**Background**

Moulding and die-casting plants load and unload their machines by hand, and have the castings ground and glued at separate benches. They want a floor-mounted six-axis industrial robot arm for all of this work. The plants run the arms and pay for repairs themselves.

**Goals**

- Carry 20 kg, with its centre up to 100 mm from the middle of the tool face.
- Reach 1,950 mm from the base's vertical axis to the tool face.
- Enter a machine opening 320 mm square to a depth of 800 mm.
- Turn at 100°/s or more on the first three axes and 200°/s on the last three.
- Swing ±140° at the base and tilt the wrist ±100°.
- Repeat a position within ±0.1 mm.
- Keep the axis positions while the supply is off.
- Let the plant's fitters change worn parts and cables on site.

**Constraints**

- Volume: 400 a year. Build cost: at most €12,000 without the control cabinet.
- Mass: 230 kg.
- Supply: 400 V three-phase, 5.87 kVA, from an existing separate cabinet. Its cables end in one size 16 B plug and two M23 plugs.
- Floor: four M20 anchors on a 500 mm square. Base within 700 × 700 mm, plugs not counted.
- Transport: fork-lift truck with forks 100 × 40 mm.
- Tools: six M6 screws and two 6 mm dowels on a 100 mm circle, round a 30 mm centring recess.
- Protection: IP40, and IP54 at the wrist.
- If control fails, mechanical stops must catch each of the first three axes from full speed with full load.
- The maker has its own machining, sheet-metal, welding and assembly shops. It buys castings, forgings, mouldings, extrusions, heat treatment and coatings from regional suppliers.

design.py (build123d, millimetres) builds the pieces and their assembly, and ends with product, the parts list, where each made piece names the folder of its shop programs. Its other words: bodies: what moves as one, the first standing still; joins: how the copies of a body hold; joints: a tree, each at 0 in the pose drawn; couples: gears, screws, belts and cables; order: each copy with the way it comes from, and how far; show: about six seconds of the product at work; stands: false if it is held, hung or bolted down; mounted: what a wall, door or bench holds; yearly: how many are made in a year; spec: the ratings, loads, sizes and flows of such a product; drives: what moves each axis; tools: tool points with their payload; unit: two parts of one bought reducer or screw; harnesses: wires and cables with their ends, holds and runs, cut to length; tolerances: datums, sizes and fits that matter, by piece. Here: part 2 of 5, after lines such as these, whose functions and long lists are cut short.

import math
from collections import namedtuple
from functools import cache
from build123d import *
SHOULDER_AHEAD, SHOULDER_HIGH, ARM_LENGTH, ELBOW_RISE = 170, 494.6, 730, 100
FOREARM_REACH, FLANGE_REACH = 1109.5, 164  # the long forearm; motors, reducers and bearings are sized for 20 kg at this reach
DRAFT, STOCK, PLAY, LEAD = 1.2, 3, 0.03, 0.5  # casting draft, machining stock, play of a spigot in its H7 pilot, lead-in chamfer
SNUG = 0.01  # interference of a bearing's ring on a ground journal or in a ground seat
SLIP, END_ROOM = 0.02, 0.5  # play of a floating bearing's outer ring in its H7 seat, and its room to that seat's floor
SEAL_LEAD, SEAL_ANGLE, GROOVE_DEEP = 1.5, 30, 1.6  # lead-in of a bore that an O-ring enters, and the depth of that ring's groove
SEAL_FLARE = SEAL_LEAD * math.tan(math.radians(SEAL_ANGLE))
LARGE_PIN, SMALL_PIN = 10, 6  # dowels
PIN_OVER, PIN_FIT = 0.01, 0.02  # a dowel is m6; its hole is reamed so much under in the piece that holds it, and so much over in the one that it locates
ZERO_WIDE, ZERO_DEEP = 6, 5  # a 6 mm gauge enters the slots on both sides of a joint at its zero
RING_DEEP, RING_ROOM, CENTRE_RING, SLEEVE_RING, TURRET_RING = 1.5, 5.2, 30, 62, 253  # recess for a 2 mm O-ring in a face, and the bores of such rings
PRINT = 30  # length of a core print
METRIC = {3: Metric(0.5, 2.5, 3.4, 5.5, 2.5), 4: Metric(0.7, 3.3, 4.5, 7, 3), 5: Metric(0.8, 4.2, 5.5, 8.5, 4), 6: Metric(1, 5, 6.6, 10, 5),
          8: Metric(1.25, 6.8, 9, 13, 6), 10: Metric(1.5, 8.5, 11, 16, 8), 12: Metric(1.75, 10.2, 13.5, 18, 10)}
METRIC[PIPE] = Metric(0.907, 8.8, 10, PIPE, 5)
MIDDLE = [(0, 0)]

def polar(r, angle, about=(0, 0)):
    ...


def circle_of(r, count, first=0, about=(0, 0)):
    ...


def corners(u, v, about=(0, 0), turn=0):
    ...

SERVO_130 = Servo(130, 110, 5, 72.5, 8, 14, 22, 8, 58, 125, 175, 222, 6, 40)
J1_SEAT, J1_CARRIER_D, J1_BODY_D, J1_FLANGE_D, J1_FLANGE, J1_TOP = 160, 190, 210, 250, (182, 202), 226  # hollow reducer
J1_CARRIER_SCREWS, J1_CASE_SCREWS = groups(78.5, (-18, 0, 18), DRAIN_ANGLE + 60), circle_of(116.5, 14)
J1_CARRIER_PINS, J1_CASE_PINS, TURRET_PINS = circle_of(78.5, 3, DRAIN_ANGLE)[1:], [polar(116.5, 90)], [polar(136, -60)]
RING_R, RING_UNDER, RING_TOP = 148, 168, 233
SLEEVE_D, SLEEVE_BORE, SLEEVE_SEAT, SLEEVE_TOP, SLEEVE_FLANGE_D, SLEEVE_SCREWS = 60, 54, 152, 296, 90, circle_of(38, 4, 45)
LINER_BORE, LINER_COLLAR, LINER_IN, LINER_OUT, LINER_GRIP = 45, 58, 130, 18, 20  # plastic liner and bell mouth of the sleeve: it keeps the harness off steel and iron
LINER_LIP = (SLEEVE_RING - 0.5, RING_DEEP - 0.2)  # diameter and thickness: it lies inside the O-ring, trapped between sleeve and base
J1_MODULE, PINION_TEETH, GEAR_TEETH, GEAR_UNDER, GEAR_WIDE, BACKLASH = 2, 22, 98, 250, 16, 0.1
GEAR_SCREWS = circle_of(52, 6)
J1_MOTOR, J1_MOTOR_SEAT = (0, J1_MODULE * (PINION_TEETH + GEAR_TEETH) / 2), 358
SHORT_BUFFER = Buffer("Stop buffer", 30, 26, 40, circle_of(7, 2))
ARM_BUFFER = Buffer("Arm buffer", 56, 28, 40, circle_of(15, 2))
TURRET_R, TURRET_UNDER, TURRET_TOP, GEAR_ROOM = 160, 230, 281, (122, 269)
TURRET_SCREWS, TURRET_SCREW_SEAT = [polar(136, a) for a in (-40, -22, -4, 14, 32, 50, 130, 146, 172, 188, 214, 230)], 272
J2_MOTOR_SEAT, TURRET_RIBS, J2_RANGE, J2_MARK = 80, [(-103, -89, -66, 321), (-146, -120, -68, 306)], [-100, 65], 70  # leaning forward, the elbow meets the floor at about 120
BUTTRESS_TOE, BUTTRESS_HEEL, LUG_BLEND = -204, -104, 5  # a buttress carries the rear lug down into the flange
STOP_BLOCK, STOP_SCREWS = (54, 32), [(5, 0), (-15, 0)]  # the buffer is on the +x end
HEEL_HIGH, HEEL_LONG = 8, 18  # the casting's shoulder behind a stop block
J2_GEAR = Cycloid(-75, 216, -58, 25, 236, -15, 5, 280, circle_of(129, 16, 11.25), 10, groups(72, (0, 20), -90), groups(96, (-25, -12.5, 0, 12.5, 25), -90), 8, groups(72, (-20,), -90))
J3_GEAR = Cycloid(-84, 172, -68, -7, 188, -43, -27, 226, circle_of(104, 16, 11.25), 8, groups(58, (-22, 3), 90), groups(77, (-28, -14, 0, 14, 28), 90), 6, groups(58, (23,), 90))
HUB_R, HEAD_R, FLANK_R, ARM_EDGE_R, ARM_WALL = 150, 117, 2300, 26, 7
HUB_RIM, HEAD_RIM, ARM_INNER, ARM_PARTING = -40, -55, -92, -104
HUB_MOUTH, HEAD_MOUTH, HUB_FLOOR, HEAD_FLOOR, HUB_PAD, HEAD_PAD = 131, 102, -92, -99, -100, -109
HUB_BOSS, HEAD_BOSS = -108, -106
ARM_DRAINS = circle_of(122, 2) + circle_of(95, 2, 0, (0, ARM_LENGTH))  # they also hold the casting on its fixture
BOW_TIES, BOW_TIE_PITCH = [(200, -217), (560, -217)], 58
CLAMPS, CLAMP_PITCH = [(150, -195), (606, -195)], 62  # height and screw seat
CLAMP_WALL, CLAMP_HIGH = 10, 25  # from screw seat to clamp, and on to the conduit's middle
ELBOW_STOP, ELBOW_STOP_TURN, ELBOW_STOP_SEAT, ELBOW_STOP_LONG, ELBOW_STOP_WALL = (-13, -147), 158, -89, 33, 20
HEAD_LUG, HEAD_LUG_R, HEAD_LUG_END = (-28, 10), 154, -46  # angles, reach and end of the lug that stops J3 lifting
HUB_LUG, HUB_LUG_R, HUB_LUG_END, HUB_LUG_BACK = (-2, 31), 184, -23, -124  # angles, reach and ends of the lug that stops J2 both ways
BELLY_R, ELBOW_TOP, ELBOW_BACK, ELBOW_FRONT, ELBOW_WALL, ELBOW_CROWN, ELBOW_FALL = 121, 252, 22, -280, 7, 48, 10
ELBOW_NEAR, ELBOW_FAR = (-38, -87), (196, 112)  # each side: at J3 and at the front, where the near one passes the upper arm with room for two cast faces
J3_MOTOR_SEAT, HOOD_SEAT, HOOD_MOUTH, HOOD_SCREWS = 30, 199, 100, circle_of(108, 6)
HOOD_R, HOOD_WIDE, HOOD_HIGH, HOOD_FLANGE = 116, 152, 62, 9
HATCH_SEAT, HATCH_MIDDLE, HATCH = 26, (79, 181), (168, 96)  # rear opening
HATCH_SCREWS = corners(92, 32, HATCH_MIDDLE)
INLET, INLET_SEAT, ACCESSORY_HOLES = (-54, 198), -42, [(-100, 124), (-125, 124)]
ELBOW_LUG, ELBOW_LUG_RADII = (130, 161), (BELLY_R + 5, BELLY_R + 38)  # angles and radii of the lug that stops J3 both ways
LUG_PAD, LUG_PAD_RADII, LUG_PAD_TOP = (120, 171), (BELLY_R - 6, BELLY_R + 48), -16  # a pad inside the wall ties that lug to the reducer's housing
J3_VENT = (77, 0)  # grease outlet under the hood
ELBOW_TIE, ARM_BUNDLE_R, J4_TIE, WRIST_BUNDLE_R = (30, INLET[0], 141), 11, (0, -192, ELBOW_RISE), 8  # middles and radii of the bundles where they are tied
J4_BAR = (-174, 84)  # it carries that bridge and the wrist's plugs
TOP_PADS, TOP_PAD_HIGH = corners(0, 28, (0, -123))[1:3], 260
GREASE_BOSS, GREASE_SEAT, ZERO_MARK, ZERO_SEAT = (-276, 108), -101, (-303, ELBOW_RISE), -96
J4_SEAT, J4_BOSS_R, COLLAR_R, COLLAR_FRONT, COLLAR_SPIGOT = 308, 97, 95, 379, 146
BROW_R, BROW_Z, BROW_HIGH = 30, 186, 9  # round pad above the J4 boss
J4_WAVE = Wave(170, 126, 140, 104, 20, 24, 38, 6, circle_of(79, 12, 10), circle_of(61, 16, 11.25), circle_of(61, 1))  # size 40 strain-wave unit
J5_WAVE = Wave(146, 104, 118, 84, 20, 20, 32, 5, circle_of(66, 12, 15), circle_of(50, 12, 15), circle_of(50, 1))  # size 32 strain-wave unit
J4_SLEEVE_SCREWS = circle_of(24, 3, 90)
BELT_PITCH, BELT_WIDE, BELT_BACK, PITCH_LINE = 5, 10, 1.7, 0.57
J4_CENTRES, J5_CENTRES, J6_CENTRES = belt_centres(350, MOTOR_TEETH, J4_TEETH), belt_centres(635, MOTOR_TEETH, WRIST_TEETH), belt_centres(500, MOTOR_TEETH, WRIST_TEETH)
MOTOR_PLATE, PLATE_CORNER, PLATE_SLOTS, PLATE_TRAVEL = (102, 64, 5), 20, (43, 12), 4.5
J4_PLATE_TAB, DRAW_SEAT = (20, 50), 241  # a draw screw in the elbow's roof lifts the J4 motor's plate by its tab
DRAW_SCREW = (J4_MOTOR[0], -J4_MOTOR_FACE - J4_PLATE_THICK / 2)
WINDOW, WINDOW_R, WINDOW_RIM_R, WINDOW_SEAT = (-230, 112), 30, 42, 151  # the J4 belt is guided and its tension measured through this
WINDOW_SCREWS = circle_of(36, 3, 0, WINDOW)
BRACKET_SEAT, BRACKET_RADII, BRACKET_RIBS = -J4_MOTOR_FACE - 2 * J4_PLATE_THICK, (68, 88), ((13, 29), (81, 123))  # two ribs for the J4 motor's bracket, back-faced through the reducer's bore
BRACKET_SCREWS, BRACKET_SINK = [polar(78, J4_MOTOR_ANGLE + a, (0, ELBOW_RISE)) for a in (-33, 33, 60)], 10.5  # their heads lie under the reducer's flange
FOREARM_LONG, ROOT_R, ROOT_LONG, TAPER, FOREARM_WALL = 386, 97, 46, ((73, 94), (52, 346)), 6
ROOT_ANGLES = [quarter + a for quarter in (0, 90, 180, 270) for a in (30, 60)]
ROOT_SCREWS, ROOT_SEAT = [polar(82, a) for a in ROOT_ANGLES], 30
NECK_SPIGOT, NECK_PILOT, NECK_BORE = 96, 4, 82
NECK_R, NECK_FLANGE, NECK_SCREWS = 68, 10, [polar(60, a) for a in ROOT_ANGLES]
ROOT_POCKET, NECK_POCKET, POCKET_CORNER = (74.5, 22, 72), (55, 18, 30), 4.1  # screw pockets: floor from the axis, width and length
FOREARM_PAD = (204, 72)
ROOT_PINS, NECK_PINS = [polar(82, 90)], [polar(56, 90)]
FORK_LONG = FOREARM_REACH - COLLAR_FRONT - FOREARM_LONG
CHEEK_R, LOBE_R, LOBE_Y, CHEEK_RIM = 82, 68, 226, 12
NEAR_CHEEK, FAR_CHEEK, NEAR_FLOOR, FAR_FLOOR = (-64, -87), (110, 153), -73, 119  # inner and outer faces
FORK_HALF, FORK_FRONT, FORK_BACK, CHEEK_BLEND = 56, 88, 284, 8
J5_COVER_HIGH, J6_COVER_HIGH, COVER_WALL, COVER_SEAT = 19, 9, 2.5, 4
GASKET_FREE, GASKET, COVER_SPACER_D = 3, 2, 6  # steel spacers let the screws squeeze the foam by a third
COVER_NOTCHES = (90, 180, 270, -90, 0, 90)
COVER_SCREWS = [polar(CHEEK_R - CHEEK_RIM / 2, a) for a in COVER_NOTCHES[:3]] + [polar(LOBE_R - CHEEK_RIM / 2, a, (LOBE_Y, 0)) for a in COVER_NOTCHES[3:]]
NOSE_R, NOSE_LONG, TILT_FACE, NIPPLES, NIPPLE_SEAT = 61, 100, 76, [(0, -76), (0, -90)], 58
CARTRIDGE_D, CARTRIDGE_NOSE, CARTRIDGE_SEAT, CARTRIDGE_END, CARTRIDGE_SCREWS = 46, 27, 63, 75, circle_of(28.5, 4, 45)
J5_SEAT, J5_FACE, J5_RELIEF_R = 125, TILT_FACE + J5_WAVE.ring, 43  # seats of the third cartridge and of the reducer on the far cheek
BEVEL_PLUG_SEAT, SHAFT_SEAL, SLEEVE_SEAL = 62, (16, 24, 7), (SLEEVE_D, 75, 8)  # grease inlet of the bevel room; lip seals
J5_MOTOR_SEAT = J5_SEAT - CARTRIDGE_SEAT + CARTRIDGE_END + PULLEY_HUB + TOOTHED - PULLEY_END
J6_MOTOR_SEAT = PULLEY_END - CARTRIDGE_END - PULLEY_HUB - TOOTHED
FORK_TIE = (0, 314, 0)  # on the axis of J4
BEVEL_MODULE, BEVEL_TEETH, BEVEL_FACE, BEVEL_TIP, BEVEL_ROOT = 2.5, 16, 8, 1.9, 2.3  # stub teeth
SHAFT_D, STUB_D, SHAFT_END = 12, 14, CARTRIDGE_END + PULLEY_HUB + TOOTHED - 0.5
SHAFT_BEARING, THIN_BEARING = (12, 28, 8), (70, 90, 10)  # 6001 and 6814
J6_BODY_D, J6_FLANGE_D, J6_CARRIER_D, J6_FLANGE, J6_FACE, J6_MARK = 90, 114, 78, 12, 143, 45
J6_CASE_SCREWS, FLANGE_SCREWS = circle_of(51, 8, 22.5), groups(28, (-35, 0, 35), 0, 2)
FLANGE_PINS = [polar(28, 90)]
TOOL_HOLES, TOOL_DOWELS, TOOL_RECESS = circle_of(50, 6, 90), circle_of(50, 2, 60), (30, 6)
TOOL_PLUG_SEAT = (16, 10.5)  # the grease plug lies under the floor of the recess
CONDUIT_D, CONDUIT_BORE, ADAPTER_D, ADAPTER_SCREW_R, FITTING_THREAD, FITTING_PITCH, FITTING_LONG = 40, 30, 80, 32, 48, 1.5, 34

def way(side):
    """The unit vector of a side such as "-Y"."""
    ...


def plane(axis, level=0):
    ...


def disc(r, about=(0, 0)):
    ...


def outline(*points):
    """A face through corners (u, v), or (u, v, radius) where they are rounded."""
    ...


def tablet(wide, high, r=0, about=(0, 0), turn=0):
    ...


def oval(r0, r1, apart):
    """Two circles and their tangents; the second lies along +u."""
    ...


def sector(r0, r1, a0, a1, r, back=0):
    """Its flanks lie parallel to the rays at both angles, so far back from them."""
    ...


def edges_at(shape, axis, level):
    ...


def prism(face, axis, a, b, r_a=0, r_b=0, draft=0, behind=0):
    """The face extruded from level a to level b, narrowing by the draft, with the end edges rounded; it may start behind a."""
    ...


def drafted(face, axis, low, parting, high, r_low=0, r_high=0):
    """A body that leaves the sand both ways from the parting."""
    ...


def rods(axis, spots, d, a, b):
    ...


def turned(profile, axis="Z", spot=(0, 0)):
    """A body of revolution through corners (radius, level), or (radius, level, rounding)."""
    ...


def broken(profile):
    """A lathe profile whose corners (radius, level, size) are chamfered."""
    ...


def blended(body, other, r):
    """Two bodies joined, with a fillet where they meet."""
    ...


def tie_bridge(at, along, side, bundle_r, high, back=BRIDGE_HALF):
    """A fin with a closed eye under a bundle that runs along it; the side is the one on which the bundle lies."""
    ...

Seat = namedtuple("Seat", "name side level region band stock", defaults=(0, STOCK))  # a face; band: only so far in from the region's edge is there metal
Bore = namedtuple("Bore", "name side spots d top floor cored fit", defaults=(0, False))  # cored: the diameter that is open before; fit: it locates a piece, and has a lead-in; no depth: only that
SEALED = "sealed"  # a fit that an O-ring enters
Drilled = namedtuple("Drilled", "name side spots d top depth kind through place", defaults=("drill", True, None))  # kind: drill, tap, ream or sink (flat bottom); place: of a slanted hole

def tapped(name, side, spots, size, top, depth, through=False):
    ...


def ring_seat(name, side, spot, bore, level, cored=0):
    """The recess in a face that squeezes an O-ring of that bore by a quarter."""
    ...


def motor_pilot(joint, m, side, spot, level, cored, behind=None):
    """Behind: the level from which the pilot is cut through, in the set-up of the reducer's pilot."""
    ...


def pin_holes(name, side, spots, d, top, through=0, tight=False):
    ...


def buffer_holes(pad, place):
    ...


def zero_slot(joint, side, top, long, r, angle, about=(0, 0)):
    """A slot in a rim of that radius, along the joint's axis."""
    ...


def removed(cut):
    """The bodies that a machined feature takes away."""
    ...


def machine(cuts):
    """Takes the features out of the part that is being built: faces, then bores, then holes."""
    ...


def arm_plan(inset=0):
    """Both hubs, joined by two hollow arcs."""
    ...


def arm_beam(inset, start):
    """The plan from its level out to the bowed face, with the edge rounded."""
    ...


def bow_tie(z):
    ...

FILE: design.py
def hub_lug():
    """Each flank carries a buffer, and blends into the hub."""
    with BuildSketch() as plan:
        add([sector(HUB_R - 8, HUB_LUG_R, *HUB_LUG, 3, ARM_BUFFER.thick / 2), sector(HUB_R - 9, HUB_R, HUB_LUG[0] - 10, HUB_LUG[1] + 10, 3)])
        fillet(plan.vertices().sort_by_distance((*polar(HUB_R, sum(HUB_LUG) / 2), 0))[:2], LUG_BLEND - 1)
    return plan.face()


@cache
def arm_body():
    head, beam, hub = (0, ARM_LENGTH), arm_beam(0, ARM_PARTING), prism(disc(HUB_R), "X", ARM_PARTING, HUB_LUG_END, draft=DRAFT)
    for z, top in BOW_TIES:
        beam = blended(beam, prism(bow_tie(z), "X", top + 26, top - STOCK, draft=3), 3)
    with BuildPart() as body:
        add(beam)
        add(prism(arm_plan(), "X", ARM_PARTING, ARM_INNER, 0, 10, DRAFT) & prism(tablet(600, 600), "Z", 58, ARM_LENGTH - 32))
        add(prism(disc(HUB_R), "X", ARM_PARTING, HUB_RIM, 0, 3, DRAFT))
        add(prism(disc(HEAD_R, head), "X", ARM_PARTING, HEAD_RIM, 0, 3, DRAFT))
        for g, rim, r, spot in ((J2_GEAR, HUB_RIM, HUB_R, (0, 0)), (J3_GEAR, HEAD_RIM, HEAD_R, head)):  # room for the reducers
            seat = g.carrier_d / 2 - STOCK
            add(turned([(0, rim + 1), (r - 12, rim + 1), (r - 14, g.face + 9, 5), (seat, g.face + 9), (seat - 1, g.face + STOCK), (0, g.face + STOCK)], "X", spot), mode=Mode.SUBTRACT)
        add(drafted(hub_lug(), "X", HUB_LUG_BACK, ARM_PARTING, HUB_LUG_END))  # J2 stop lug
        add(prism(sector(HUB_R - 21, HUB_R + 1, HUB_LUG[0] - 16, HUB_LUG[1] + 16, 6), "X", J2_GEAR.face, HUB_LUG_END - 6, draft=DRAFT) & hub)  # the rim is stouter under it
        add(prism(sector(HEAD_R - 5, HEAD_LUG_R, *HEAD_LUG, 3, SHORT_BUFFER.thick / 2).moved(Pos(*head)), "X", ARM_PARTING, HEAD_LUG_END, 0, 1, DRAFT))  # J3 stop lug
        pad = tablet(STOP_BLOCK[0] + HEEL_LONG + 2, STOP_BLOCK[1] + 4, 5, polar(1 - HEEL_LONG / 2, ELBOW_STOP_TURN, ELBOW_STOP), ELBOW_STOP_TURN)
        add(prism(pad.moved(Pos(*head)), "X", ARM_INNER - 2, ELBOW_STOP_SEAT + HEEL_HIGH, draft=3))
        add(prism(tablet(14, 30, 4, (-104, 165)), "X", ARM_INNER - 4, ARM_INNER + 9, 0, 2, 3))  # zero marks
        add(drafted(tablet(16, 20, 4, (0, ARM_LENGTH + HEAD_R - 2)), "X", ARM_PARTING - 14, ARM_PARTING, ARM_PARTING + 8, 2, 2))
    return body.part


def arm_mouths():
    return [turned([(0, floor), (r + 2, floor, 4), (r - 2, -235), (0, -235)], "X", (0, z)) for r, floor, z in ((HUB_MOUTH, HUB_FLOOR, 0), (HEAD_MOUTH, HEAD_FLOOR - 6, ARM_LENGTH))]


@cache
def arm_core():
    head = (0, ARM_LENGTH)
    hollow = arm_beam(ARM_WALL, HEAD_FLOOR)
    with BuildPart() as core:
        add(hollow.chamfer(4, None, edges_at(hollow, "X", HEAD_FLOOR)))
        add(arm_mouths())
        for spot, first, floor, pad, radii, reach in (((0, 0), -90, HUB_FLOOR, HUB_PAD, (57, 107), HUB_R), (head, 90, HEAD_FLOOR, HEAD_PAD, (44, 86), HEAD_R)):
            for a in (first, first + 120, first + 240):
                add(prism(sector(*radii, a - 38, a + 38, 12).moved(Pos(*spot)), "X", floor + 1, pad - STOCK, draft=3), mode=Mode.SUBTRACT)  # screw pad
                add(prism(tablet(reach - 28, 9, 0, polar(reach / 2 + 14, a + 60, spot), a + 60), "X", floor + 1, floor - 11, 0, 3, 3), mode=Mode.SUBTRACT)  # rib
        add(turned([(0, -80), (47, -80), (45, HUB_BOSS - STOCK, 5), (0, HUB_BOSS - STOCK)], "X"), mode=Mode.SUBTRACT)
        add(turned([(0, -90), (37, -90), (35, HEAD_BOSS - 12, 3), (25, HEAD_BOSS - 12, 3), (24, HEAD_BOSS - 2, 2), (0, HEAD_BOSS - 2)], "X", head), mode=Mode.SUBTRACT)
        add(prism(tablet(*STOP_BLOCK, 8, ELBOW_STOP, ELBOW_STOP_TURN).moved(Pos(*head)), "X", ARM_INNER, ELBOW_STOP_SEAT - ELBOW_STOP_WALL), mode=Mode.SUBTRACT)
        for z, seat in CLAMPS:
            add(prism(tablet(CLAMP_PITCH + 22, 24, 6, (0, z)), "X", seat - 12, seat + CLAMP_WALL), mode=Mode.SUBTRACT)  # clamp pad
    return core.part


def lug_flank(angle, r, end, pad, side):
    """The place of a buffer on the drafted flank of a lug about the x axis; side 1 looks toward rising angles."""
    return Rot(angle, 0, 0) * Pos(ARM_PARTING, r, -side * pad.thick / 2) * Rot(90 - 90 * side, DRAFT, 0) * Pos(end - 1 - ARM_PARTING - pad.long / 2, 0)


HUB_BUFFER_PLACES = [lug_flank(angle, HUB_LUG_R - 17, HUB_LUG_END, ARM_BUFFER, side) for angle, side in zip(HUB_LUG, (-1, 1))]
HEAD_BUFFER_PLACE = Pos(0, 0, ARM_LENGTH) * lug_flank(HEAD_LUG[1], HEAD_LUG_R - 15, HEAD_LUG_END, SHORT_BUFFER, 1)


def arm_cuts():
    block = (ELBOW_STOP[0], ELBOW_STOP[1] + ARM_LENGTH)
    cuts = [Seat("stop seat", "+X", ELBOW_STOP_SEAT, tablet(STOP_BLOCK[0] + 8, STOP_BLOCK[1] + 10, 5.1, polar(4, ELBOW_STOP_TURN, block), ELBOW_STOP_TURN), 0, HEEL_HIGH),
            zero_slot("J2", "+X", HUB_RIM, 12, HUB_R - 1, J2_MARK), zero_slot("J3", "+X", HEAD_RIM, 12, HEAD_R - 1, 90, (0, ARM_LENGTH)),
            *[buffer_holes(ARM_BUFFER, place) for place in HUB_BUFFER_PLACES], buffer_holes(SHORT_BUFFER, HEAD_BUFFER_PLACE),
            Drilled("drain holes", "+X", ARM_DRAINS[:2], 6.6, J2_GEAR.face + 9, 28), Drilled("drain holes", "+X", ARM_DRAINS[2:], 6.6, J3_GEAR.face + 9, 32),
            tapped("J3 stop", "+X", [polar(u, ELBOW_STOP_TURN, block) for u, _ in STOP_SCREWS], 10, ELBOW_STOP_SEAT, ELBOW_STOP_WALL, True)]
    for joint, g, z, first, pad, radii, boss in (("J2", J2_GEAR, 0, -90, HUB_PAD, (54, 109), HUB_BOSS), ("J3", J3_GEAR, ARM_LENGTH, 90, HEAD_PAD, (42, 88), HEAD_BOSS)):
        large, small, dowels = ([(u, v + z) for u, v in spots] for spots in (g.large, g.small, g.dowels))
        cuts += [
            Bore(f"{joint} carrier seat", "+X", [(0, z)], g.carrier_d, g.face + 9, g.face, 0, True),
            ring_seat(f"{joint} carrier", "+X", (0, z), CENTRE_RING, g.face),
            Drilled(f"{joint} large screws", "+X", large, METRIC[12].clear, g.face, g.face - pad + STOCK),
            Drilled(f"{joint} small screws", "+X", small, METRIC[g.small_screw].clear, g.face, g.face - pad + STOCK),
            Drilled(f"{joint} clocking pin", "+X", dowels[:1], g.pin + PIN_FIT, g.face, g.face - pad + STOCK, "ream"),
            tapped(f"{joint} jacking holes", "+X", dowels[1:], 10, g.face, g.face - pad + STOCK, True),
            *[Seat(f"{joint} screw pad", "-X", pad, sector(*radii, a - 40, a + 40, 12).moved(Pos(0, z))) for a in (first, first + 120, first + 240)],
            Bore(f"{joint} grease plug seat", "-X", [(0, z)], 20, boss - STOCK, boss),
            tapped(f"{joint} grease plug", "-X", [(0, z)], 8, boss, g.face - boss, True)]
    for z, top in BOW_TIES:
        cuts += [Seat("accessory pad", "-X", top, tablet(84, 56, 10, (0, z))), tapped("accessory pad", "-X", circle_of(BOW_TIE_PITCH / 2, 2, 0, (0, z)), 6, top, 12)]
    for z, seat in CLAMPS:
        spots = circle_of(CLAMP_PITCH / 2, 2, 0, (0, z))
        cuts += [Bore("clamp screw seats", "-X", spots, 12, seat - 4, seat), Drilled("clamp screws", "-X", spots, METRIC[5].clear, seat, CLAMP_WALL)]
    return cuts


def make_upper_arm():
    with BuildPart() as arm:
        add(arm_body())
        add(arm_core(), mode=Mode.SUBTRACT)
        machine(arm_cuts())
    return arm.part


def elbow_shell(inset):
    """The side view, drafted both ways, between two swept flanks."""
    r, top, back, front = BELLY_R - inset, ELBOW_TOP - inset, ELBOW_BACK - 2 * inset, ELBOW_FRONT + inset
    slant = 180 + math.degrees(math.acos(BELLY_R / -ELBOW_FRONT))
    chin, nape = (front, (r - front * math.cos(math.radians(slant))) / math.sin(math.radians(slant))), (back, math.sqrt(r ** 2 - back ** 2))
    with BuildSketch() as side:
        with BuildLine():
            Polyline(nape, (back, top), (front, top - ELBOW_FALL), chin, polar(r, slant))
            ThreePointArc(polar(r, slant), (r, 0), nape)
        make_face()
        fillet(side.vertices().sort_by_distance(chin)[0], 24 - inset)
        fillet(side.vertices().sort_by_distance(nape)[0], 10 + inset)
    near, far = [x + inset for x in ELBOW_NEAR], [x - inset for x in ELBOW_FAR]
    plan = outline((near[0], 140), (near[0], -125, 120 + inset), (near[1], -255, 60 - inset), (near[1], -300), (far[1] - 8, -300), (far[0], -60, 200 - inset), (far[0], 140))
    halves = []
    for reach in (-120, 220):
        half = (prism(side.face(), "X", 0, reach, draft=DRAFT, behind=15) & prism(plan, "Z", -140, 270)).solid()
        half = half.fillet(ELBOW_CROWN - inset, [e for e in half.edges() if e.bounding_box().min.Z > top - ELBOW_FALL - 6 and e.bounding_box().size.Y > 6 and e.center().X * reach > 0])
        half = half.fillet(10 - inset, [e for e in half.edges() if is_sharp(half, e) and e not in edges_at(half, "X", -math.copysign(15, reach))])
        halves.append(half.split(Plane.YZ, Keep.TOP if reach > 0 else Keep.BOTTOM))
    return halves[0].fuse(halves[1])


@cache
def elbow_body():
    boss = turned([(0, ELBOW_FRONT + 22), (J4_BOSS_R - 14, ELBOW_FRONT + 22), (J4_BOSS_R, ELBOW_FRONT + 4, 6), (J4_BOSS_R, -J4_SEAT - STOCK), (0, -J4_SEAT - STOCK)], "Y", (0, ELBOW_RISE))
    stop_lug = prism(sector(*ELBOW_LUG_RADII, *ELBOW_LUG, 4), "X", -20, -75, draft=2)
    with BuildPart() as body:
        add(blended(blended(elbow_shell(0), boss, 5), stop_lug, 3))
        add(prism(sector(BELLY_R - 8, BELLY_R + 24, 220, 250, 2), "X", -50, J3_GEAR.seat - STOCK, draft=2), mode=Mode.SUBTRACT)  # the lip round the reducer ends bluntly
        add(prism(disc(HOOD_R - 1), "X", 120, HOOD_SEAT + STOCK, draft=0.6))
        add(prism(disc(ADAPTER_D / 2 + 3, INLET), "X", -10, INLET_SEAT - STOCK, draft=3))
        add(prism(disc(11, GREASE_BOSS), "X", -80, GREASE_SEAT - STOCK, draft=3))  # grease boss
        add(turned([(0, ELBOW_FRONT + 4), (BROW_R, ELBOW_FRONT + 4), (BROW_R, ELBOW_FRONT - BROW_HIGH, 4), (0, ELBOW_FRONT - BROW_HIGH - 1)], "Y", (0, BROW_Z)))
        add(prism(disc(WINDOW_RIM_R + 1, WINDOW), "X", 100, WINDOW_SEAT + STOCK, draft=DRAFT))
        add(prism(tablet(HATCH[0] + 36, HATCH[1] + 20, 20, HATCH_MIDDLE), "Y", ELBOW_BACK - 10, HATCH_SEAT + STOCK))
        for spot in TOP_PADS:
            add(drafted(tablet(20, 24, 5, (spot[1], TOP_PAD_HIGH - 9)), "X", -10, 0, 10, 3, 3))
    return body.part


def is_sharp(body, edge):
    a, b = [f.normal_at(edge @ 0.5) for f in body.faces() if any(edge.is_same(e) for e in f.edges())]
    return a.get_angle(b) > 20


def bracket_rib(angles, spare=0):
    return sector(BRACKET_RADII[0] - spare, BRACKET_RADII[1] + spare, angles[0] - spare, angles[1] + spare, 6).moved(Pos(0, ELBOW_RISE))


@cache
def elbow_core():
    g, j4 = J3_GEAR, (0, ELBOW_RISE)
    body, mouth = g.body_d / 2 - STOCK, SERVO_130.pilot / 2 - STOCK
    with BuildPart() as core:
        add(elbow_shell(ELBOW_WALL))
        add(turned([(0, -60), (132, -60), (132, -16, 6), (120, -8, 6), (120, 0, 6), (100, 10, 6), (100, J3_MOTOR_SEAT - 6, 8), (88, J3_MOTOR_SEAT - 4, 3), (86, J3_MOTOR_SEAT + STOCK),
                    (0, J3_MOTOR_SEAT + STOCK)], "X"), mode=Mode.SUBTRACT)  # reducer housing
        add(prism(sector(*LUG_PAD_RADII, *LUG_PAD, 12), "X", ELBOW_NEAR[1], LUG_PAD_TOP, 0, 5), mode=Mode.SUBTRACT)  # pad behind the stop lug
        add(turned([(0, HOOD_SEAT - 16), (130, HOOD_SEAT - 16), (130, 220), (0, 220)], "X"), mode=Mode.SUBTRACT)
        add([prism(bracket_rib(angles), "Y", ELBOW_FRONT, BRACKET_SEAT + STOCK) for angles in BRACKET_RIBS], mode=Mode.SUBTRACT)
        add(rods("X", [GREASE_BOSS], 22, -100, -78), mode=Mode.SUBTRACT)
        add([prism(disc(8, spot), "X", ELBOW_NEAR[0], ELBOW_NEAR[0] + 18, 0, 3) for spot in ACCESSORY_HOLES], mode=Mode.SUBTRACT)  # bosses keep these holes blind
        add(rods("X", [WINDOW], 2 * WINDOW_R, 100, WINDOW_SEAT + STOCK + 1))
        add(tie_bridge(ELBOW_TIE, "+X", "+Z", ARM_BUNDLE_R, 26, ELBOW_TIE[0] - ELBOW_NEAR[0]), mode=Mode.SUBTRACT)
        add([*rods("X", [J4_BAR], 11, -110, 200), tie_bridge(J4_TIE, "+Y", "+Z", WRIST_BUNDLE_R, 26)], mode=Mode.SUBTRACT)
        add(turned([(0, -90), (BELLY_R + 1, -90), (BELLY_R + 3, g.seat - STOCK), (body, g.seat - STOCK), (body, 12, 8), (mouth, 12, 3), (mouth, 100), (HOOD_MOUTH, 100),
                    (HOOD_MOUTH, HOOD_SEAT + STOCK), (HOOD_MOUTH - 2, HOOD_SEAT + PRINT), (0, HOOD_SEAT + PRINT)], "X"))
        add([prism(disc(9, spot), "X", 14, 8, 0, 3) for spot in circle_of(SERVO_130.bolt_r, 4, 45)], mode=Mode.SUBTRACT)  # bosses keep the motor's screws out of the grease
        add(rods("Y", [j4], J4_WAVE.body_d - 2 * STOCK, -J4_SEAT - STOCK - 1, ELBOW_FRONT + 12))
        add(prism(tablet(*HATCH, 14, HATCH_MIDDLE), "Y", -5, HATCH_SEAT + STOCK + 1))
    return core.part


def elbow_cuts():
    g, j4, grease = J3_GEAR, (0, ELBOW_RISE), [GREASE_BOSS]
    return [
        Bore("reducer flange seat", "-X", MIDDLE, 2 * BELLY_R + 4, g.seat - STOCK, g.seat, g.body_d - 2 * STOCK),
        Bore("reducer pilot", "-X", MIDDLE, g.body_d, g.seat, g.back + 2, g.body_d - 2 * STOCK, SEALED),
        Seat("stop lug", "-X", -72, sector(BELLY_R + 1, BELLY_R + 42, 127, 164, 10)),
        Seat("conduit face", "-X", INLET_SEAT, disc(ADAPTER_D / 2 + 5, INLET)),
        Seat("pointer flat", "-X", ZERO_SEAT, tablet(22, 40, 6, ZERO_MARK), 0, 1),
        zero_slot("J3", "-X", ELBOW_NEAR[0], 8, BELLY_R, 90),
        tapped("pointer", "-X", circle_of(5, 2, 90, ZERO_MARK), 3, ZERO_SEAT, 8),
        Bore("conduit hole", "-X", [INLET], 44, INLET_SEAT, -8),
        Bore("grease plug seat", "-X", grease, 24, GREASE_SEAT - STOCK, GREASE_SEAT),
        tapped("reducer", "-X", g.bolts, g.screw, g.seat, 20),
        tapped("conduit adapter", "-X", circle_of(ADAPTER_SCREW_R, 4, 0, INLET), 5, INLET_SEAT, 28, True),
        tapped("grease plug", "-X", grease, 8, GREASE_SEAT, 12),
        tapped("accessory holes", "-X", ACCESSORY_HOLES, 5, ELBOW_NEAR[0] - 4, 14),
        Seat("hood face", "+X", HOOD_SEAT, disc(HOOD_R + 4), 24),
        Seat("J3 motor face", "+X", J3_MOTOR_SEAT, disc(88), 38),
        *motor_pilot("J3", SERVO_130, "+X", (0, 0), J3_MOTOR_SEAT, SERVO_130.pilot - 2 * STOCK, 12),
        tapped("J3 grease plug", "+X", [J3_VENT], 8, J3_MOTOR_SEAT, 18, True),
        tapped("J3 motor", "+X", circle_of(SERVO_130.bolt_r, 4, 45), 8, J3_MOTOR_SEAT, 13),
        tapped("hood", "+X", HOOD_SCREWS, 5, HOOD_SEAT, 10),
        Seat("belt window face", "+X", WINDOW_SEAT, disc(WINDOW_RIM_R + 3, WINDOW), 18),
        tapped("belt window", "+X", WINDOW_SCREWS, 4, WINDOW_SEAT, 8),
        Seat("J4 face", "-Y", -J4_SEAT, disc(J4_BOSS_R + 3, j4), 54),
        Bore("J4 reducer pilot", "-Y", [j4], J4_WAVE.body_d, -J4_SEAT, J4_WAVE.body + 2 - J4_SEAT, J4_WAVE.body_d - 2 * STOCK, SEALED),
        tapped("J4 reducer", "-Y", [(x, z + ELBOW_RISE) for x, z in J4_WAVE.case_screws], J4_WAVE.screw, -J4_SEAT, 18),
        Drilled("motor bracket screws", "-Y", BRACKET_SCREWS, METRIC[6].clear, -J4_SEAT, J4_SEAT + BRACKET_SEAT + STOCK),
        Drilled("counterbores", "-Y", BRACKET_SCREWS, 11, -J4_SEAT, BRACKET_SINK, "sink"),
        Seat("hatch face", "+Y", HATCH_SEAT, tablet(HATCH[0] + 40, HATCH[1] + 22, 20, HATCH_MIDDLE), 24),
        tapped("hatch", "+Y", HATCH_SCREWS, 4, HATCH_SEAT, 11),
        Seat("top pads", "+Z", TOP_PAD_HIGH, tablet(30, 88, 10, (0, -123))),
        Bore("draw screw seat", "+Z", [DRAW_SCREW], 10, DRAW_SEAT + 3, DRAW_SEAT),
        Drilled("draw screw", "+Z", [DRAW_SCREW], METRIC[3].clear, DRAW_SEAT, ELBOW_WALL + 1),
        tapped("top pads", "+Z", TOP_PADS, 6, TOP_PAD_HIGH, 10)]


def make_elbow():
    with BuildPart() as elbow:
        add(elbow_body())
        add(elbow_core(), mode=Mode.SUBTRACT)
        add([prism(bracket_rib(angles, 1), "Y", BRACKET_SEAT, BRACKET_SEAT + STOCK + 1) for angles in BRACKET_RIBS], mode=Mode.SUBTRACT)  # seat of the J4 motor's bracket
        machine(elbow_cuts())
    return elbow.part


@cache
def forearm_body():
    """Along z from the root; +y is up."""
    (r0, z0), (r1, z1), end = *TAPER, FOREARM_LONG + NECK_PILOT + STOCK
    barrel = turned([(0, -STOCK), (ROOT_R, -STOCK), (ROOT_R, ROOT_LONG, 50), (r0, z0, 50), (r1, z1 + 6, 24), (NECK_R, FOREARM_LONG - NECK_FLANGE + 2, 8), (NECK_R, end), (0, end)])
    with BuildPart() as body:
        add(blended(barrel, prism(tablet(24, 52, 11, (0, FOREARM_PAD[0])), "Y", 50, FOREARM_PAD[1], 0, 3, 3), 3))
    return body.part


@cache
def forearm_core():
    (r0, z0), (r1, z1), mouth, end = *TAPER, COLLAR_SPIGOT / 2 - STOCK, FOREARM_LONG + NECK_PILOT + STOCK + 1
    return turned([(0, -STOCK - 1), (mouth, -STOCK - 1), (mouth, 10), (r0 - FOREARM_WALL, z0 - 2), (r1 - FOREARM_WALL, z1, 20), (NECK_BORE / 2, z1 + 20, 20), (NECK_BORE / 2, end), (0, end)])

def forearm_cuts():
    return [
        Seat("root face", "-Z", 0, disc(ROOT_R + 4), 38),
        Bore("collar pilot", "-Z", MIDDLE, COLLAR_SPIGOT, 0, 6, COLLAR_SPIGOT - 2 * STOCK, True),
        Drilled("root screws", "-Z", ROOT_SCREWS, METRIC[8].clear, 0, ROOT_SEAT + 2),
        pin_holes("root", "-Z", ROOT_PINS, SMALL_PIN, 0),
        pin_holes("neck", "+Z", NECK_PINS, SMALL_PIN, FOREARM_LONG, tight=True),
        Seat("spigot end", "+Z", FOREARM_LONG + NECK_PILOT, disc(NECK_R + 4), 32),
        Drilled("neck screws", "+Z", NECK_SCREWS, METRIC[5].clear, FOREARM_LONG, NECK_FLANGE + 2),
        tapped("accessory pad", "+Y", circle_of(14, 2, 90, (0, FOREARM_PAD[0])), 5, FOREARM_PAD[1], 8)]


def forearm_pockets(side="+X"):
    """The two screw pockets on one side; each pair is milled from outside, toward the axis."""
    return [Seat(f"{name} screw pocket", side, sum(way(side)) * floor, tablet(wide, long, POCKET_CORNER, (0, seat + onward * long / 2)), 0, rim - floor)
            for name, (floor, wide, long), seat, onward, rim in (("root", ROOT_POCKET, ROOT_SEAT, 1, ROOT_R), ("neck", NECK_POCKET, FOREARM_LONG - NECK_FLANGE, -1, NECK_R))]


def make_forearm():
    with BuildPart() as forearm:
        add(forearm_body())
        add(forearm_core(), mode=Mode.SUBTRACT)
        machine(forearm_cuts())
        add([body.rotate(Axis.Z, a) for cut in forearm_pockets() for body in removed(cut) for a in ROOT_ANGLES], mode=Mode.SUBTRACT)
        r = (NECK_SPIGOT - PLAY) / 2
        add(turned([(r, FOREARM_LONG), (80, FOREARM_LONG), (80, FOREARM_LONG + 5), (r, FOREARM_LONG + 5)]), mode=Mode.SUBTRACT)  # spigot
    return forearm.part


def cheek_plan(inset=0):
    return oval(CHEEK_R - inset, LOBE_R - inset, LOBE_Y)


def cheek(inner, outer):
    """Its inner face is drafted up and down from the parting."""
    sign = math.copysign(1, outer)
    edge = inner + sign * 100 * math.tan(math.radians(DRAFT))
    wedge = prism(outline((inner, 0), (edge, 100), (outer + sign * STOCK, 100), (outer + sign * STOCK, -100), (edge, -100)), "Y", -100, 320)
    body = (prism(cheek_plan(), "X", inner - sign, outer + sign * 10) & wedge).solid()
    return body.fillet(7, [e for e in body.edges() if abs(e.center().X - inner) < 4 and e.bounding_box().size.Z > 1])


@cache
def fork_body():
    section = outline((FORK_FRONT, 0), (FORK_FRONT + 1, -FORK_HALF, 32), (FORK_BACK, -FORK_HALF, FORK_HALF), (FORK_BACK, FORK_HALF, FORK_HALF), (FORK_FRONT + 1, FORK_HALF, 32))
    neck = turned([(0, 235), (46, 235), (NECK_R + 1, 284, 50), (NECK_R + 1, FORK_LONG + STOCK), (0, FORK_LONG + STOCK)], "Y")
    with BuildPart() as body:
        add(blended(prism(section, "X", NEAR_CHEEK[0] - 16, FAR_CHEEK[0] + 6), neck, 8))
        add([cheek(*NEAR_CHEEK), cheek(*FAR_CHEEK)])
        for foot, keep in ((NEAR_CHEEK[0] - 2, Keep.TOP), (FAR_CHEEK[0] + 2, Keep.BOTTOM)):  # the body runs into each cheek with a blend
            wall = prism(tablet(400, 200, 0, (LOBE_Y, 0)), "X", foot, 2 * foot)
            add(blended(prism(section, "X", 0.8 * foot, 1.2 * foot), wall, CHEEK_BLEND).split(plane("X", foot - math.copysign(0.1, foot)), keep))
        pad = J5_FACE - STOCK
        add(rods("X", MIDDLE, J5_WAVE.ring_d + 4, pad - 1, FAR_FLOOR)[0] & prism(outline((pad, 0), (pad + 1.5, 70), (130, 70), (130, -70), (pad + 1.5, -70)), "Y", -70, 70))
    return body.part


@cache
def fork_core():  # motor room and belt chambers
    room = FORK_HALF - 6
    with BuildPart() as core:
        add(prism(cheek_plan(CHEEK_RIM), "X", NEAR_FLOOR, NEAR_CHEEK[1] - STOCK - 1, 3))
        add(prism(cheek_plan(CHEEK_RIM), "X", FAR_FLOOR, FAR_CHEEK[1] + STOCK + 1, 3))
        add(prism(disc(58), "X", FAR_FLOOR - 1, J5_SEAT + STOCK, draft=5), mode=Mode.SUBTRACT)
        add(turned([(0, J5_FACE - 5), (J5_RELIEF_R, J5_FACE - 5), (J5_RELIEF_R, J5_FACE + 2, 2), (CARTRIDGE_D / 2 - STOCK, J5_FACE + 2), (CARTRIDGE_D / 2 - STOCK, J5_SEAT + 5), (0, J5_SEAT + 5)], "X"))
        add(prism(tablet(100, 44, 8, (J5_CENTRES, 0)), "X", FAR_FLOOR - 1, J5_MOTOR_SEAT + 2), mode=Mode.SUBTRACT)
        add(prism(tablet(MOTOR_PLATE[0] + 8, MOTOR_PLATE[1] + 6, 16, (J6_CENTRES, 0)), "X", NEAR_FLOOR - 1, J6_MOTOR_SEAT - 2))
        add(prism(outline((FORK_FRONT + 8, -room, 28), (FORK_BACK - 7, -room, room), (FORK_BACK - 7, room, room), (FORK_FRONT + 8, room, 28)), "X", J6_MOTOR_SEAT + 10, FAR_CHEEK[0] - 2, 4, 4))
        add(prism(tablet(72, 84, 8, (J6_CENTRES, 0)), "X", NEAR_FLOOR - 1, 0))
        add(prism(tablet(72, 84, 14, (J5_CENTRES, 0)), "X", 0, FAR_FLOOR + 6))
        add(prism(tablet(46, 70, 14, (244, 0)), "X", NEAR_FLOOR - 1, 0))  # hand holes
        add(prism(tablet(56, 84, 14, (138, 0)), "X", 0, FAR_FLOOR + 1))
        add(turned([(0, 240), (40, 240), (NECK_R - 6, 288, 40), (NECK_R - 6, FORK_LONG - 22, 8), (NECK_SPIGOT / 2 - STOCK, FORK_LONG - 16, 3), (NECK_SPIGOT / 2 - STOCK, FORK_LONG + STOCK + 1),
                    (0, FORK_LONG + STOCK + 1)], "Y"))
        add(tie_bridge(FORK_TIE, "+Y", "+Z", WRIST_BUNDLE_R, NECK_R), mode=Mode.SUBTRACT)
    return core.part


def fork_cuts():
    return [
        Seat("cover face", "-X", NEAR_CHEEK[1], cheek_plan(-6), 22),
        Seat("J6 motor seat", "-X", J6_MOTOR_SEAT, tablet(MOTOR_PLATE[0] + 6, MOTOR_PLATE[1] + 4, 15, (J6_CENTRES, 0)), 22, 2),
        Bore("support bearing seat", "-X", MIDDLE, THIN_BEARING[1] + SLIP, NEAR_FLOOR, NEAR_CHEEK[0] + 1, 0, True),
        tapped("cover", "-X", COVER_SCREWS, 4, NEAR_CHEEK[1], 9),
        tapped("J6 motor plate", "-X", corners(*PLATE_SLOTS, (J6_CENTRES, 0)), 4, J6_MOTOR_SEAT, 10, True),
        Seat("cover face", "+X", FAR_CHEEK[1], cheek_plan(-6), 22),
        Seat("cartridge seat", "+X", J5_SEAT, disc(60)),
        Seat("J5 motor seat", "+X", J5_MOTOR_SEAT, tablet(102, 46, 8, (J5_CENTRES, 0)), 20, 2),
        Bore("cartridge bore", "+X", MIDDLE, CARTRIDGE_D, J5_SEAT, J5_FACE, CARTRIDGE_D - 2 * STOCK, SEALED),
        Drilled("reducer screws", "+X", J5_WAVE.ring_screws, METRIC[J5_WAVE.screw].clear, J5_SEAT, J5_SEAT - J5_FACE + STOCK),
        pin_holes("reducer", "+X", J5_WAVE.pins, SMALL_PIN, J5_SEAT, J5_SEAT - J5_FACE + STOCK),
        tapped("cartridge", "+X", CARTRIDGE_SCREWS, 4, J5_SEAT, 11),
        tapped("cover", "+X", COVER_SCREWS, 4, FAR_CHEEK[1], 9),
        tapped("J5 motor plate", "+X", corners(*PLATE_SLOTS, (J5_CENTRES, 0)), 4, J5_MOTOR_SEAT, 13, True),
        Seat("J5 zero slot", "-Z", ZERO_DEEP - CHEEK_R, tablet(26, ZERO_WIDE, 2.6, (FAR_CHEEK[0] + 8, 0)), 0, ZERO_DEEP),
        Seat("neck face", "+Y", FORK_LONG, disc(NECK_R + 5), 30),
        Bore("neck pilot", "+Y", MIDDLE, NECK_SPIGOT, FORK_LONG, FORK_LONG - 5, NECK_SPIGOT - 2 * STOCK, True),
        pin_holes("neck", "+Y", NECK_PINS, SMALL_PIN, FORK_LONG),
        tapped("neck", "+Y", NECK_SCREWS, 5, FORK_LONG, 11)]


def make_fork():
    with BuildPart() as fork:
        add(fork_body())
        add(fork_core(), mode=Mode.SUBTRACT)
        add(rods("X", MIDDLE, J5_WAVE.ring_d + 10, 100, J5_FACE), mode=Mode.SUBTRACT)  # face for the J5 reducer
        machine(fork_cuts())
    return fork.part


@cache
def tilt_body():
    rim, near, far = J5_WAVE.flange_d / 2, -CARTRIDGE_SEAT - STOCK, TILT_FACE + STOCK
    barrel = turned([(0, near), (38, near), (38, -NOSE_R - 0.5), (NOSE_R + 2, 4 - NOSE_R, 12), (NOSE_R + 2, TILT_FACE - 26, 8), (rim, TILT_FACE - 19, 3), (rim, far), (0, far)], "X")
    return blended(barrel, rods("Y", MIDDLE, 2 * NOSE_R, -NOSE_LONG - STOCK, 0)[0], 6)


@cache
def tilt_core():
    bore, wave, nose = CARTRIDGE_D / 2 - STOCK, J5_WAVE.body_d / 2 - STOCK, J6_BODY_D / 2 - STOCK
    with BuildPart() as core:
        add(turned([(0, -70), (bore, -70), (bore, -40, 3), (35, -40, 3), (40, -48, 4), (NOSE_R - 7, -46, 6), (NOSE_R - 7, 36, 8), (wave, 46, 8), (wave, TILT_FACE + STOCK + 1), (0, TILT_FACE + STOCK + 1)], "X"))
        add(turned([(0, -30), (bore, -30), (bore, -CARTRIDGE_SEAT - STOCK), (nose, -CARTRIDGE_SEAT - STOCK), (nose, -NOSE_LONG - STOCK - 1), (0, -NOSE_LONG - STOCK - 1)], "Y"))
    return core.part


def tilt_cuts():
    return [
        Seat("J5 face", "+X", TILT_FACE, disc(J5_WAVE.flange_d / 2 + 4), 30),
        zero_slot("J5", "+X", TILT_FACE, 14, J5_WAVE.flange_d / 2, 270),
        Bore("J5 reducer pilot", "+X", MIDDLE, J5_WAVE.body_d, TILT_FACE, TILT_FACE - J5_WAVE.body - 2, J5_WAVE.body_d - 2 * STOCK, SEALED),
        tapped("J5 reducer", "+X", J5_WAVE.case_screws, J5_WAVE.screw, TILT_FACE, 12),
        Seat("cartridge seat", "-X", -CARTRIDGE_SEAT, disc(42), 24),
        Bore("cartridge bore", "-X", MIDDLE, CARTRIDGE_D, -CARTRIDGE_SEAT, -39, CARTRIDGE_D - 2 * STOCK, SEALED),
        tapped("cartridge", "-X", CARTRIDGE_SCREWS, 4, -CARTRIDGE_SEAT, 11),
        Seat("nose face", "-Y", -NOSE_LONG, disc(NOSE_R + 4), 26),
        Bore("J6 reducer pilot", "-Y", MIDDLE, J6_BODY_D, -NOSE_LONG, -CARTRIDGE_SEAT, CARTRIDGE_D - 2 * STOCK, SEALED),
        zero_slot("J6", "-Y", -NOSE_LONG, 10, NOSE_R, J6_MARK),
        Bore("cartridge bore", "-Y", MIDDLE, CARTRIDGE_D, -CARTRIDGE_SEAT, -46, CARTRIDGE_D - 2 * STOCK, True),
        tapped("J6 reducer", "-Y", J6_CASE_SCREWS, 5, -NOSE_LONG, 12),
        tapped("cartridge", "-Y", CARTRIDGE_SCREWS, 4, -CARTRIDGE_SEAT, 11),
        Drilled("grease ways to the bevel gears", "-Y", circle_of(39, 2, 90), 6, -CARTRIDGE_SEAT, 31),
        Bore("grease screw seats", "+Z", NIPPLES, 11, NOSE_R, NIPPLE_SEAT),
        tapped("grease outlet and vent", "+Z", NIPPLES, 5, NIPPLE_SEAT, 14, True),
        Bore("grease plug seat", "+Z", MIDDLE, 16, NOSE_R + 2, BEVEL_PLUG_SEAT),
        tapped("grease inlet over the bevel gears", "+Z", MIDDLE, 8, BEVEL_PLUG_SEAT, 10, True)]


def make_tilt_housing():
    with BuildPart() as housing:
        add(tilt_body())
        add(tilt_core(), mode=Mode.SUBTRACT)
        machine(tilt_cuts())
    return housing.part


@cache
def hood_body():
    return blended(prism(disc(HOOD_R), "Z", -STOCK, HOOD_FLANGE, 0, 3, 2), prism(tablet(HOOD_WIDE, HOOD_WIDE, 50), "Z", 0, HOOD_HIGH, 0, 18, 2), 4)


def hood_core():
    return prism(tablet(HOOD_WIDE - 9, HOOD_WIDE - 9, 45), "Z", -STOCK, HOOD_HIGH - 5, 0, 13, 2)


def hood_cuts():
    return [Seat("joint face", "-Z", 0, disc(HOOD_R + 4), 52), Drilled("screws", "-Z", HOOD_SCREWS, METRIC[5].clear, 0, HOOD_FLANGE)]


def make_motor_hood():
    with BuildPart() as hood:
        add(hood_body())
        add(hood_core(), mode=Mode.SUBTRACT)
        machine(hood_cuts())
    return hood.part


def cover_outside(high):
    with BuildPart() as body:
        add(prism(cheek_plan(), "Z", 0, high, 0, 5, 2))
        for spot, a in zip(COVER_SCREWS, COVER_NOTCHES):
            add(prism(tablet(24, 10.4, 5, polar(7, a, spot), a), "Z", high + 1, COVER_SEAT, draft=2), mode=Mode.SUBTRACT)
    return body.part


def cover_inside(high):
    with BuildPart() as room:
        add(prism(cheek_plan(COVER_WALL), "Z", 0, high - COVER_WALL, 0, 2.5, 2))
        for spot, a in zip(COVER_SCREWS, COVER_NOTCHES):
            add(prism(tablet(29, 15, 7, polar(7, a, spot), a), "Z", high, -1, draft=2), mode=Mode.SUBTRACT)
        add([prism(disc(COVER_SPACER_D / 2 + 0.4, spot), "Z", 0, COVER_SEAT, draft=1) for spot in COVER_SCREWS])
    return room.part


def belt_cover(high):
    with BuildPart() as cover:
        add(cover_outside(high))
        add(cover_inside(high), mode=Mode.SUBTRACT)
    return cover.part


def make_j5_belt_cover():
    return belt_cover(J5_COVER_HIGH)


def make_j6_belt_cover():
    return belt_cover(J6_COVER_HIGH)


# ================================================================ turned pieces: profiles of (radius, level, chamfer), along z
SEAL_WASHER = (5.7, 9, 1)  # bonded seal: bore, outside and thickness
RING_HIGH, RING_SEAT, RING_SKIRT_R, RING_RECESS_R = RING_TOP - RING_UNDER, J1_FLANGE[1] - RING_UNDER, J1_FLANGE_D / 2 + 3, (TURRET_RING + RING_ROOM) / 2
RING = broken([(RING_SKIRT_R, 0, LEAD), (RING_R - PLAY / 2, 0, 1), (RING_R - PLAY / 2, RING_HIGH, LEAD), (RING_RECESS_R, RING_HIGH), (RING_RECESS_R, RING_HIGH - RING_DEEP),
               (J1_BODY_D / 2, RING_HIGH - RING_DEEP, LEAD), (J1_BODY_D / 2, RING_SEAT + SEAL_LEAD), (J1_BODY_D / 2 + SEAL_FLARE, RING_SEAT), (RING_SKIRT_R, RING_SEAT)])
RING_CUTS = [tapped("reducer", "-Z", J1_CASE_SCREWS, 10, RING_SEAT, 20.5), pin_holes("reducer", "-Z", J1_CASE_PINS, LARGE_PIN, RING_SEAT),
             tapped("turret", "+Z", TURRET_SCREWS, 10, RING_HIGH, 22), pin_holes("turret", "+Z", TURRET_PINS, LARGE_PIN, RING_HIGH, tight=True)]

SLEEVE_LONG = SLEEVE_TOP - SLEEVE_SEAT
J1_SLEEVE = broken([(SLEEVE_BORE / 2, 0, LEAD), ((SLEEVE_FLANGE_D - PLAY) / 2, 0, LEAD), ((SLEEVE_FLANGE_D - PLAY) / 2, 4, LEAD), (SLEEVE_D / 2, 4), (SLEEVE_D / 2, SLEEVE_LONG, 1),
                    (SLEEVE_BORE / 2, SLEEVE_LONG, 1)])
J1_SLEEVE_CUTS = [Drilled("screws", "-Z", SLEEVE_SCREWS, METRIC[4].clear, 0, 4)]
LINER_SEAT_R, LINER_R = SLEEVE_BORE / 2 + 0.05, SLEEVE_BORE / 2 - 0.2
J1_LINER = broken([(LINER_COLLAR / 2 - 2, -LINER_OUT), (LINER_COLLAR / 2, -LINER_OUT, 1), (LINER_COLLAR / 2, -LINER_LIP[1]), (LINER_LIP[0] / 2, -LINER_LIP[1], 0.3), (LINER_LIP[0] / 2, 0),
                   (LINER_SEAT_R, 0), (LINER_SEAT_R, LINER_GRIP), (LINER_R, LINER_GRIP + 2), (LINER_R, LINER_IN, 1),
                   (LINER_BORE / 2, LINER_IN, 2), (LINER_BORE / 2, -2), (LINER_BORE / 2 + 1.5, 6 - LINER_OUT)])

GEAR_TIP, GEAR_HUB, GEAR_PILOT = J1_MODULE * (GEAR_TEETH + 2) / 2, GEAR_ROOM[1] - GEAR_UNDER, 120
THIN_JOURNAL_R = (THIN_BEARING[0] + SNUG) / 2
CENTRE_GEAR = [(32, 3, LEAD), (GEAR_PILOT / 2, 3), (GEAR_PILOT / 2, 0, LEAD), (GEAR_TIP, 0, LEAD), (GEAR_TIP, GEAR_WIDE, LEAD), (38, GEAR_WIDE), (38, GEAR_HUB), (THIN_JOURNAL_R, GEAR_HUB),
               (THIN_JOURNAL_R, GEAR_HUB + THIN_BEARING[2], LEAD), (32, GEAR_HUB + THIN_BEARING[2], LEAD)]
GEAR_CUTS = [Drilled("screws", "+Z", GEAR_SCREWS, METRIC[6].clear, GEAR_WIDE, GEAR_WIDE - 3), Drilled("counterbores", "+Z", GEAR_SCREWS, 11, GEAR_WIDE, 6.5, "sink")]

PINION_UNDER, PINION_WIDE, PINION_TIP = GEAR_UNDER - 1, GEAR_WIDE + 2, J1_MODULE * (PINION_TEETH + 2) / 2
PINION_LONG, PINION_STEP = J1_MOTOR_SEAT - SERVO_130.shoulder - PINION_UNDER, 48  # its washer and screw lie inside, on the step
PINION = [(14.5, 0, LEAD), (PINION_TIP, 0, LEAD), (PINION_TIP, PINION_WIDE, LEAD), (19, PINION_WIDE), (19, PINION_LONG, LEAD), (SERVO_130.shaft / 2, PINION_LONG, LEAD),
          (SERVO_130.shaft / 2, PINION_STEP, LEAD), (14.5, PINION_STEP)]

COLLAR_BACK = J4_SEAT + 2
COLLAR_LONG, COLLAR_WEB = COLLAR_FRONT - COLLAR_BACK, (J4_WAVE.ring - 2, J4_WAVE.ring + 10)
COLLAR_SPIGOT_R, COLLAR_PILOT_R = (COLLAR_SPIGOT - PLAY) / 2, J4_WAVE.ring_d / 2
COLLAR = broken([(J4_WAVE.flange_d / 2 + 2, 0, LEAD), (COLLAR_R, 0, LEAD), (COLLAR_R, COLLAR_LONG, LEAD), (COLLAR_SPIGOT_R, COLLAR_LONG), (COLLAR_SPIGOT_R, COLLAR_LONG + 5, LEAD),
                 (68, COLLAR_LONG + 5, LEAD), (68, COLLAR_WEB[1]), (16, COLLAR_WEB[1], LEAD), (16, COLLAR_WEB[0], LEAD), (COLLAR_PILOT_R, COLLAR_WEB[0]), (COLLAR_PILOT_R, COLLAR_WEB[0] - 4, LEAD),
                 (J4_WAVE.flange_d / 2 + 2, COLLAR_WEB[0] - 4)])
COLLAR_CUTS = [Drilled("reducer screws", "+Z", J4_WAVE.ring_screws, METRIC[J4_WAVE.screw].clear, COLLAR_WEB[1], 12), tapped("forearm", "+Z", ROOT_SCREWS, 8, COLLAR_LONG, 19),
               tapped("sleeve", "+Z", J4_SLEEVE_SCREWS, 4, COLLAR_WEB[1], 12, True), pin_holes("reducer", "+Z", J4_WAVE.pins, SMALL_PIN, COLLAR_WEB[1], 12),
               pin_holes("forearm", "+Z", ROOT_PINS, SMALL_PIN, COLLAR_LONG, tight=True), zero_slot("J4", "-Z", 0, 14, COLLAR_R, 180)]

J4_SLEEVE = broken([(12.5, -116, 1.5), (15.9, -116, LEAD), (15.9, 0), (30, 0, LEAD), (30, 4, LEAD), (12.5, 4, 2)])
J4_SLEEVE_CUTS = [Drilled("screws", "+Z", J4_SLEEVE_SCREWS, METRIC[4].clear, 4, 4)]

CUP_LONG, CUP_FLOOR = FLANGE_REACH - NOSE_LONG - 1, FLANGE_REACH - J6_FACE
CUP_RING_R, CUP_PILOT_R = (CENTRE_RING + RING_ROOM) / 2, J6_CARRIER_D / 2
TOOL_FLANGE = broken([(0, RING_DEEP - CUP_FLOOR), (CUP_RING_R, RING_DEEP - CUP_FLOOR), (CUP_RING_R, -CUP_FLOOR), (CUP_PILOT_R, -CUP_FLOOR), (CUP_PILOT_R, -CUP_FLOOR - 4, LEAD),
                      (J6_FLANGE_D / 2 + 1, -CUP_FLOOR - 4), (J6_FLANGE_D / 2 + 1, -CUP_LONG, LEAD),
                      (NOSE_R + 0.5, -CUP_LONG, LEAD), (NOSE_R + 0.5, 0, 2), (TOOL_RECESS[0] / 2, 0, LEAD), (TOOL_RECESS[0] / 2, -TOOL_RECESS[1]), (0, -TOOL_RECESS[1])])
TOOL_FLANGE_CUTS = [Drilled("reducer screws", "+Z", FLANGE_SCREWS, METRIC[8].clear, 0, CUP_FLOOR), Drilled("counterbores", "+Z", FLANGE_SCREWS, 14, 0, 8.5, "sink"), tapped("tool", "+Z", TOOL_HOLES, 6, 0, 11),
                    Drilled("tool dowels", "+Z", TOOL_DOWELS, 6, 0, 12, "ream", False), Bore("grease plug seat", "+Z", MIDDLE, TOOL_PLUG_SEAT[0], -TOOL_RECESS[1], -TOOL_PLUG_SEAT[1]),
                    tapped("grease plug", "+Z", MIDDLE, 8, -TOOL_PLUG_SEAT[1], CUP_FLOOR - TOOL_PLUG_SEAT[1], True), pin_holes("reducer", "-Z", FLANGE_PINS, SMALL_PIN, -CUP_FLOOR),
                    zero_slot("J6", "-Z", -CUP_LONG, 8, NOSE_R - 1, J6_MARK)]

INNER_BEARING_END, OUTER_BEARING, BEARING_SEAT_R = CARTRIDGE_NOSE + SHAFT_BEARING[2], CARTRIDGE_END - SHAFT_BEARING[2], (SHAFT_BEARING[1] - SNUG) / 2
SEAL_SEAT = INNER_BEARING_END + 1 + SHAFT_SEAL[2]
CARTRIDGE = broken([(BEARING_SEAT_R, CARTRIDGE_NOSE, LEAD), ((CARTRIDGE_D - PLAY) / 2, CARTRIDGE_NOSE, 1), ((CARTRIDGE_D - PLAY) / 2, CARTRIDGE_SEAT), (THIN_JOURNAL_R, CARTRIDGE_SEAT, LEAD),
                    (THIN_JOURNAL_R, CARTRIDGE_SEAT + THIN_BEARING[2]), (37.5, CARTRIDGE_SEAT + THIN_BEARING[2]), (37.5, CARTRIDGE_END, LEAD), (BEARING_SEAT_R, CARTRIDGE_END, LEAD),
                    (BEARING_SEAT_R, OUTER_BEARING), (11, OUTER_BEARING), (11, SEAL_SEAT), (SHAFT_SEAL[1] / 2, SEAL_SEAT), (SHAFT_SEAL[1] / 2, INNER_BEARING_END, LEAD),
                    (BEARING_SEAT_R, INNER_BEARING_END)])
CARTRIDGE_CUTS = [Drilled("screws", "+Z", CARTRIDGE_SCREWS, METRIC[4].clear, CARTRIDGE_END, CARTRIDGE_END - CARTRIDGE_SEAT), Drilled("counterbores", "+Z", CARTRIDGE_SCREWS, 8, CARTRIDGE_END, 4.5, "sink")]
SPACER = broken([(6.1, INNER_BEARING_END, 0.3), (SHAFT_SEAL[0] / 2, INNER_BEARING_END, LEAD), (SHAFT_SEAL[0] / 2, OUTER_BEARING, LEAD), (6.1, OUTER_BEARING, 0.3)])  # the lip seal runs on it

SHAFT_KEY, STUB_KEY = (CARTRIDGE_END + 6.5, 10), (14, 16)  # middle and length
JOURNAL_R, JOURNAL_END, PULLEY_SEAT_R = (SHAFT_D + SNUG) / 2, CARTRIDGE_END - 0.5, (SHAFT_D - PLAY) / 2
SHAFT_TAIL = [(8, CARTRIDGE_NOSE), (JOURNAL_R, CARTRIDGE_NOSE), (JOURNAL_R, SHAFT_END, LEAD), (0, SHAFT_END)]
SHAFT_CUTS = [tapped("end screw", "+Z", MIDDLE, 4, SHAFT_END, 12)]
STUB_END, STUB_SHOULDER = 4, 24
STUB_CUTS = [tapped("wave generator screw", "-Z", MIDDLE, 4, STUB_END, 10)]
J5_SHAFT = [(0, STUB_END), (STUB_D / 2 - 0.01, STUB_END, LEAD), (STUB_D / 2 - 0.01, STUB_SHOULDER), (8, STUB_SHOULDER), *SHAFT_TAIL]
BEVEL_R = BEVEL_MODULE * BEVEL_TEETH / 2
BEVEL_CONE = BEVEL_R * math.sqrt(2)
BEVEL_CROWN = polar(BEVEL_TIP, -45, (BEVEL_R, BEVEL_R))
BEVEL_TOE = tuple(v * (1 - BEVEL_FACE / BEVEL_CONE) for v in BEVEL_CROWN)
BEVEL_SHAFT = [(0, BEVEL_TOE[1]), BEVEL_TOE, BEVEL_CROWN, (BEVEL_CROWN[0], BEVEL_CROWN[1] + 1), (BEVEL_R - 3, BEVEL_R + 4), (8, BEVEL_R + 4), *SHAFT_TAIL]


def pulley_r(teeth):
    return round(BELT_PITCH * teeth / (2 * math.pi) - PITCH_LINE, 2)


FLANGE_DISC = (52, 2)
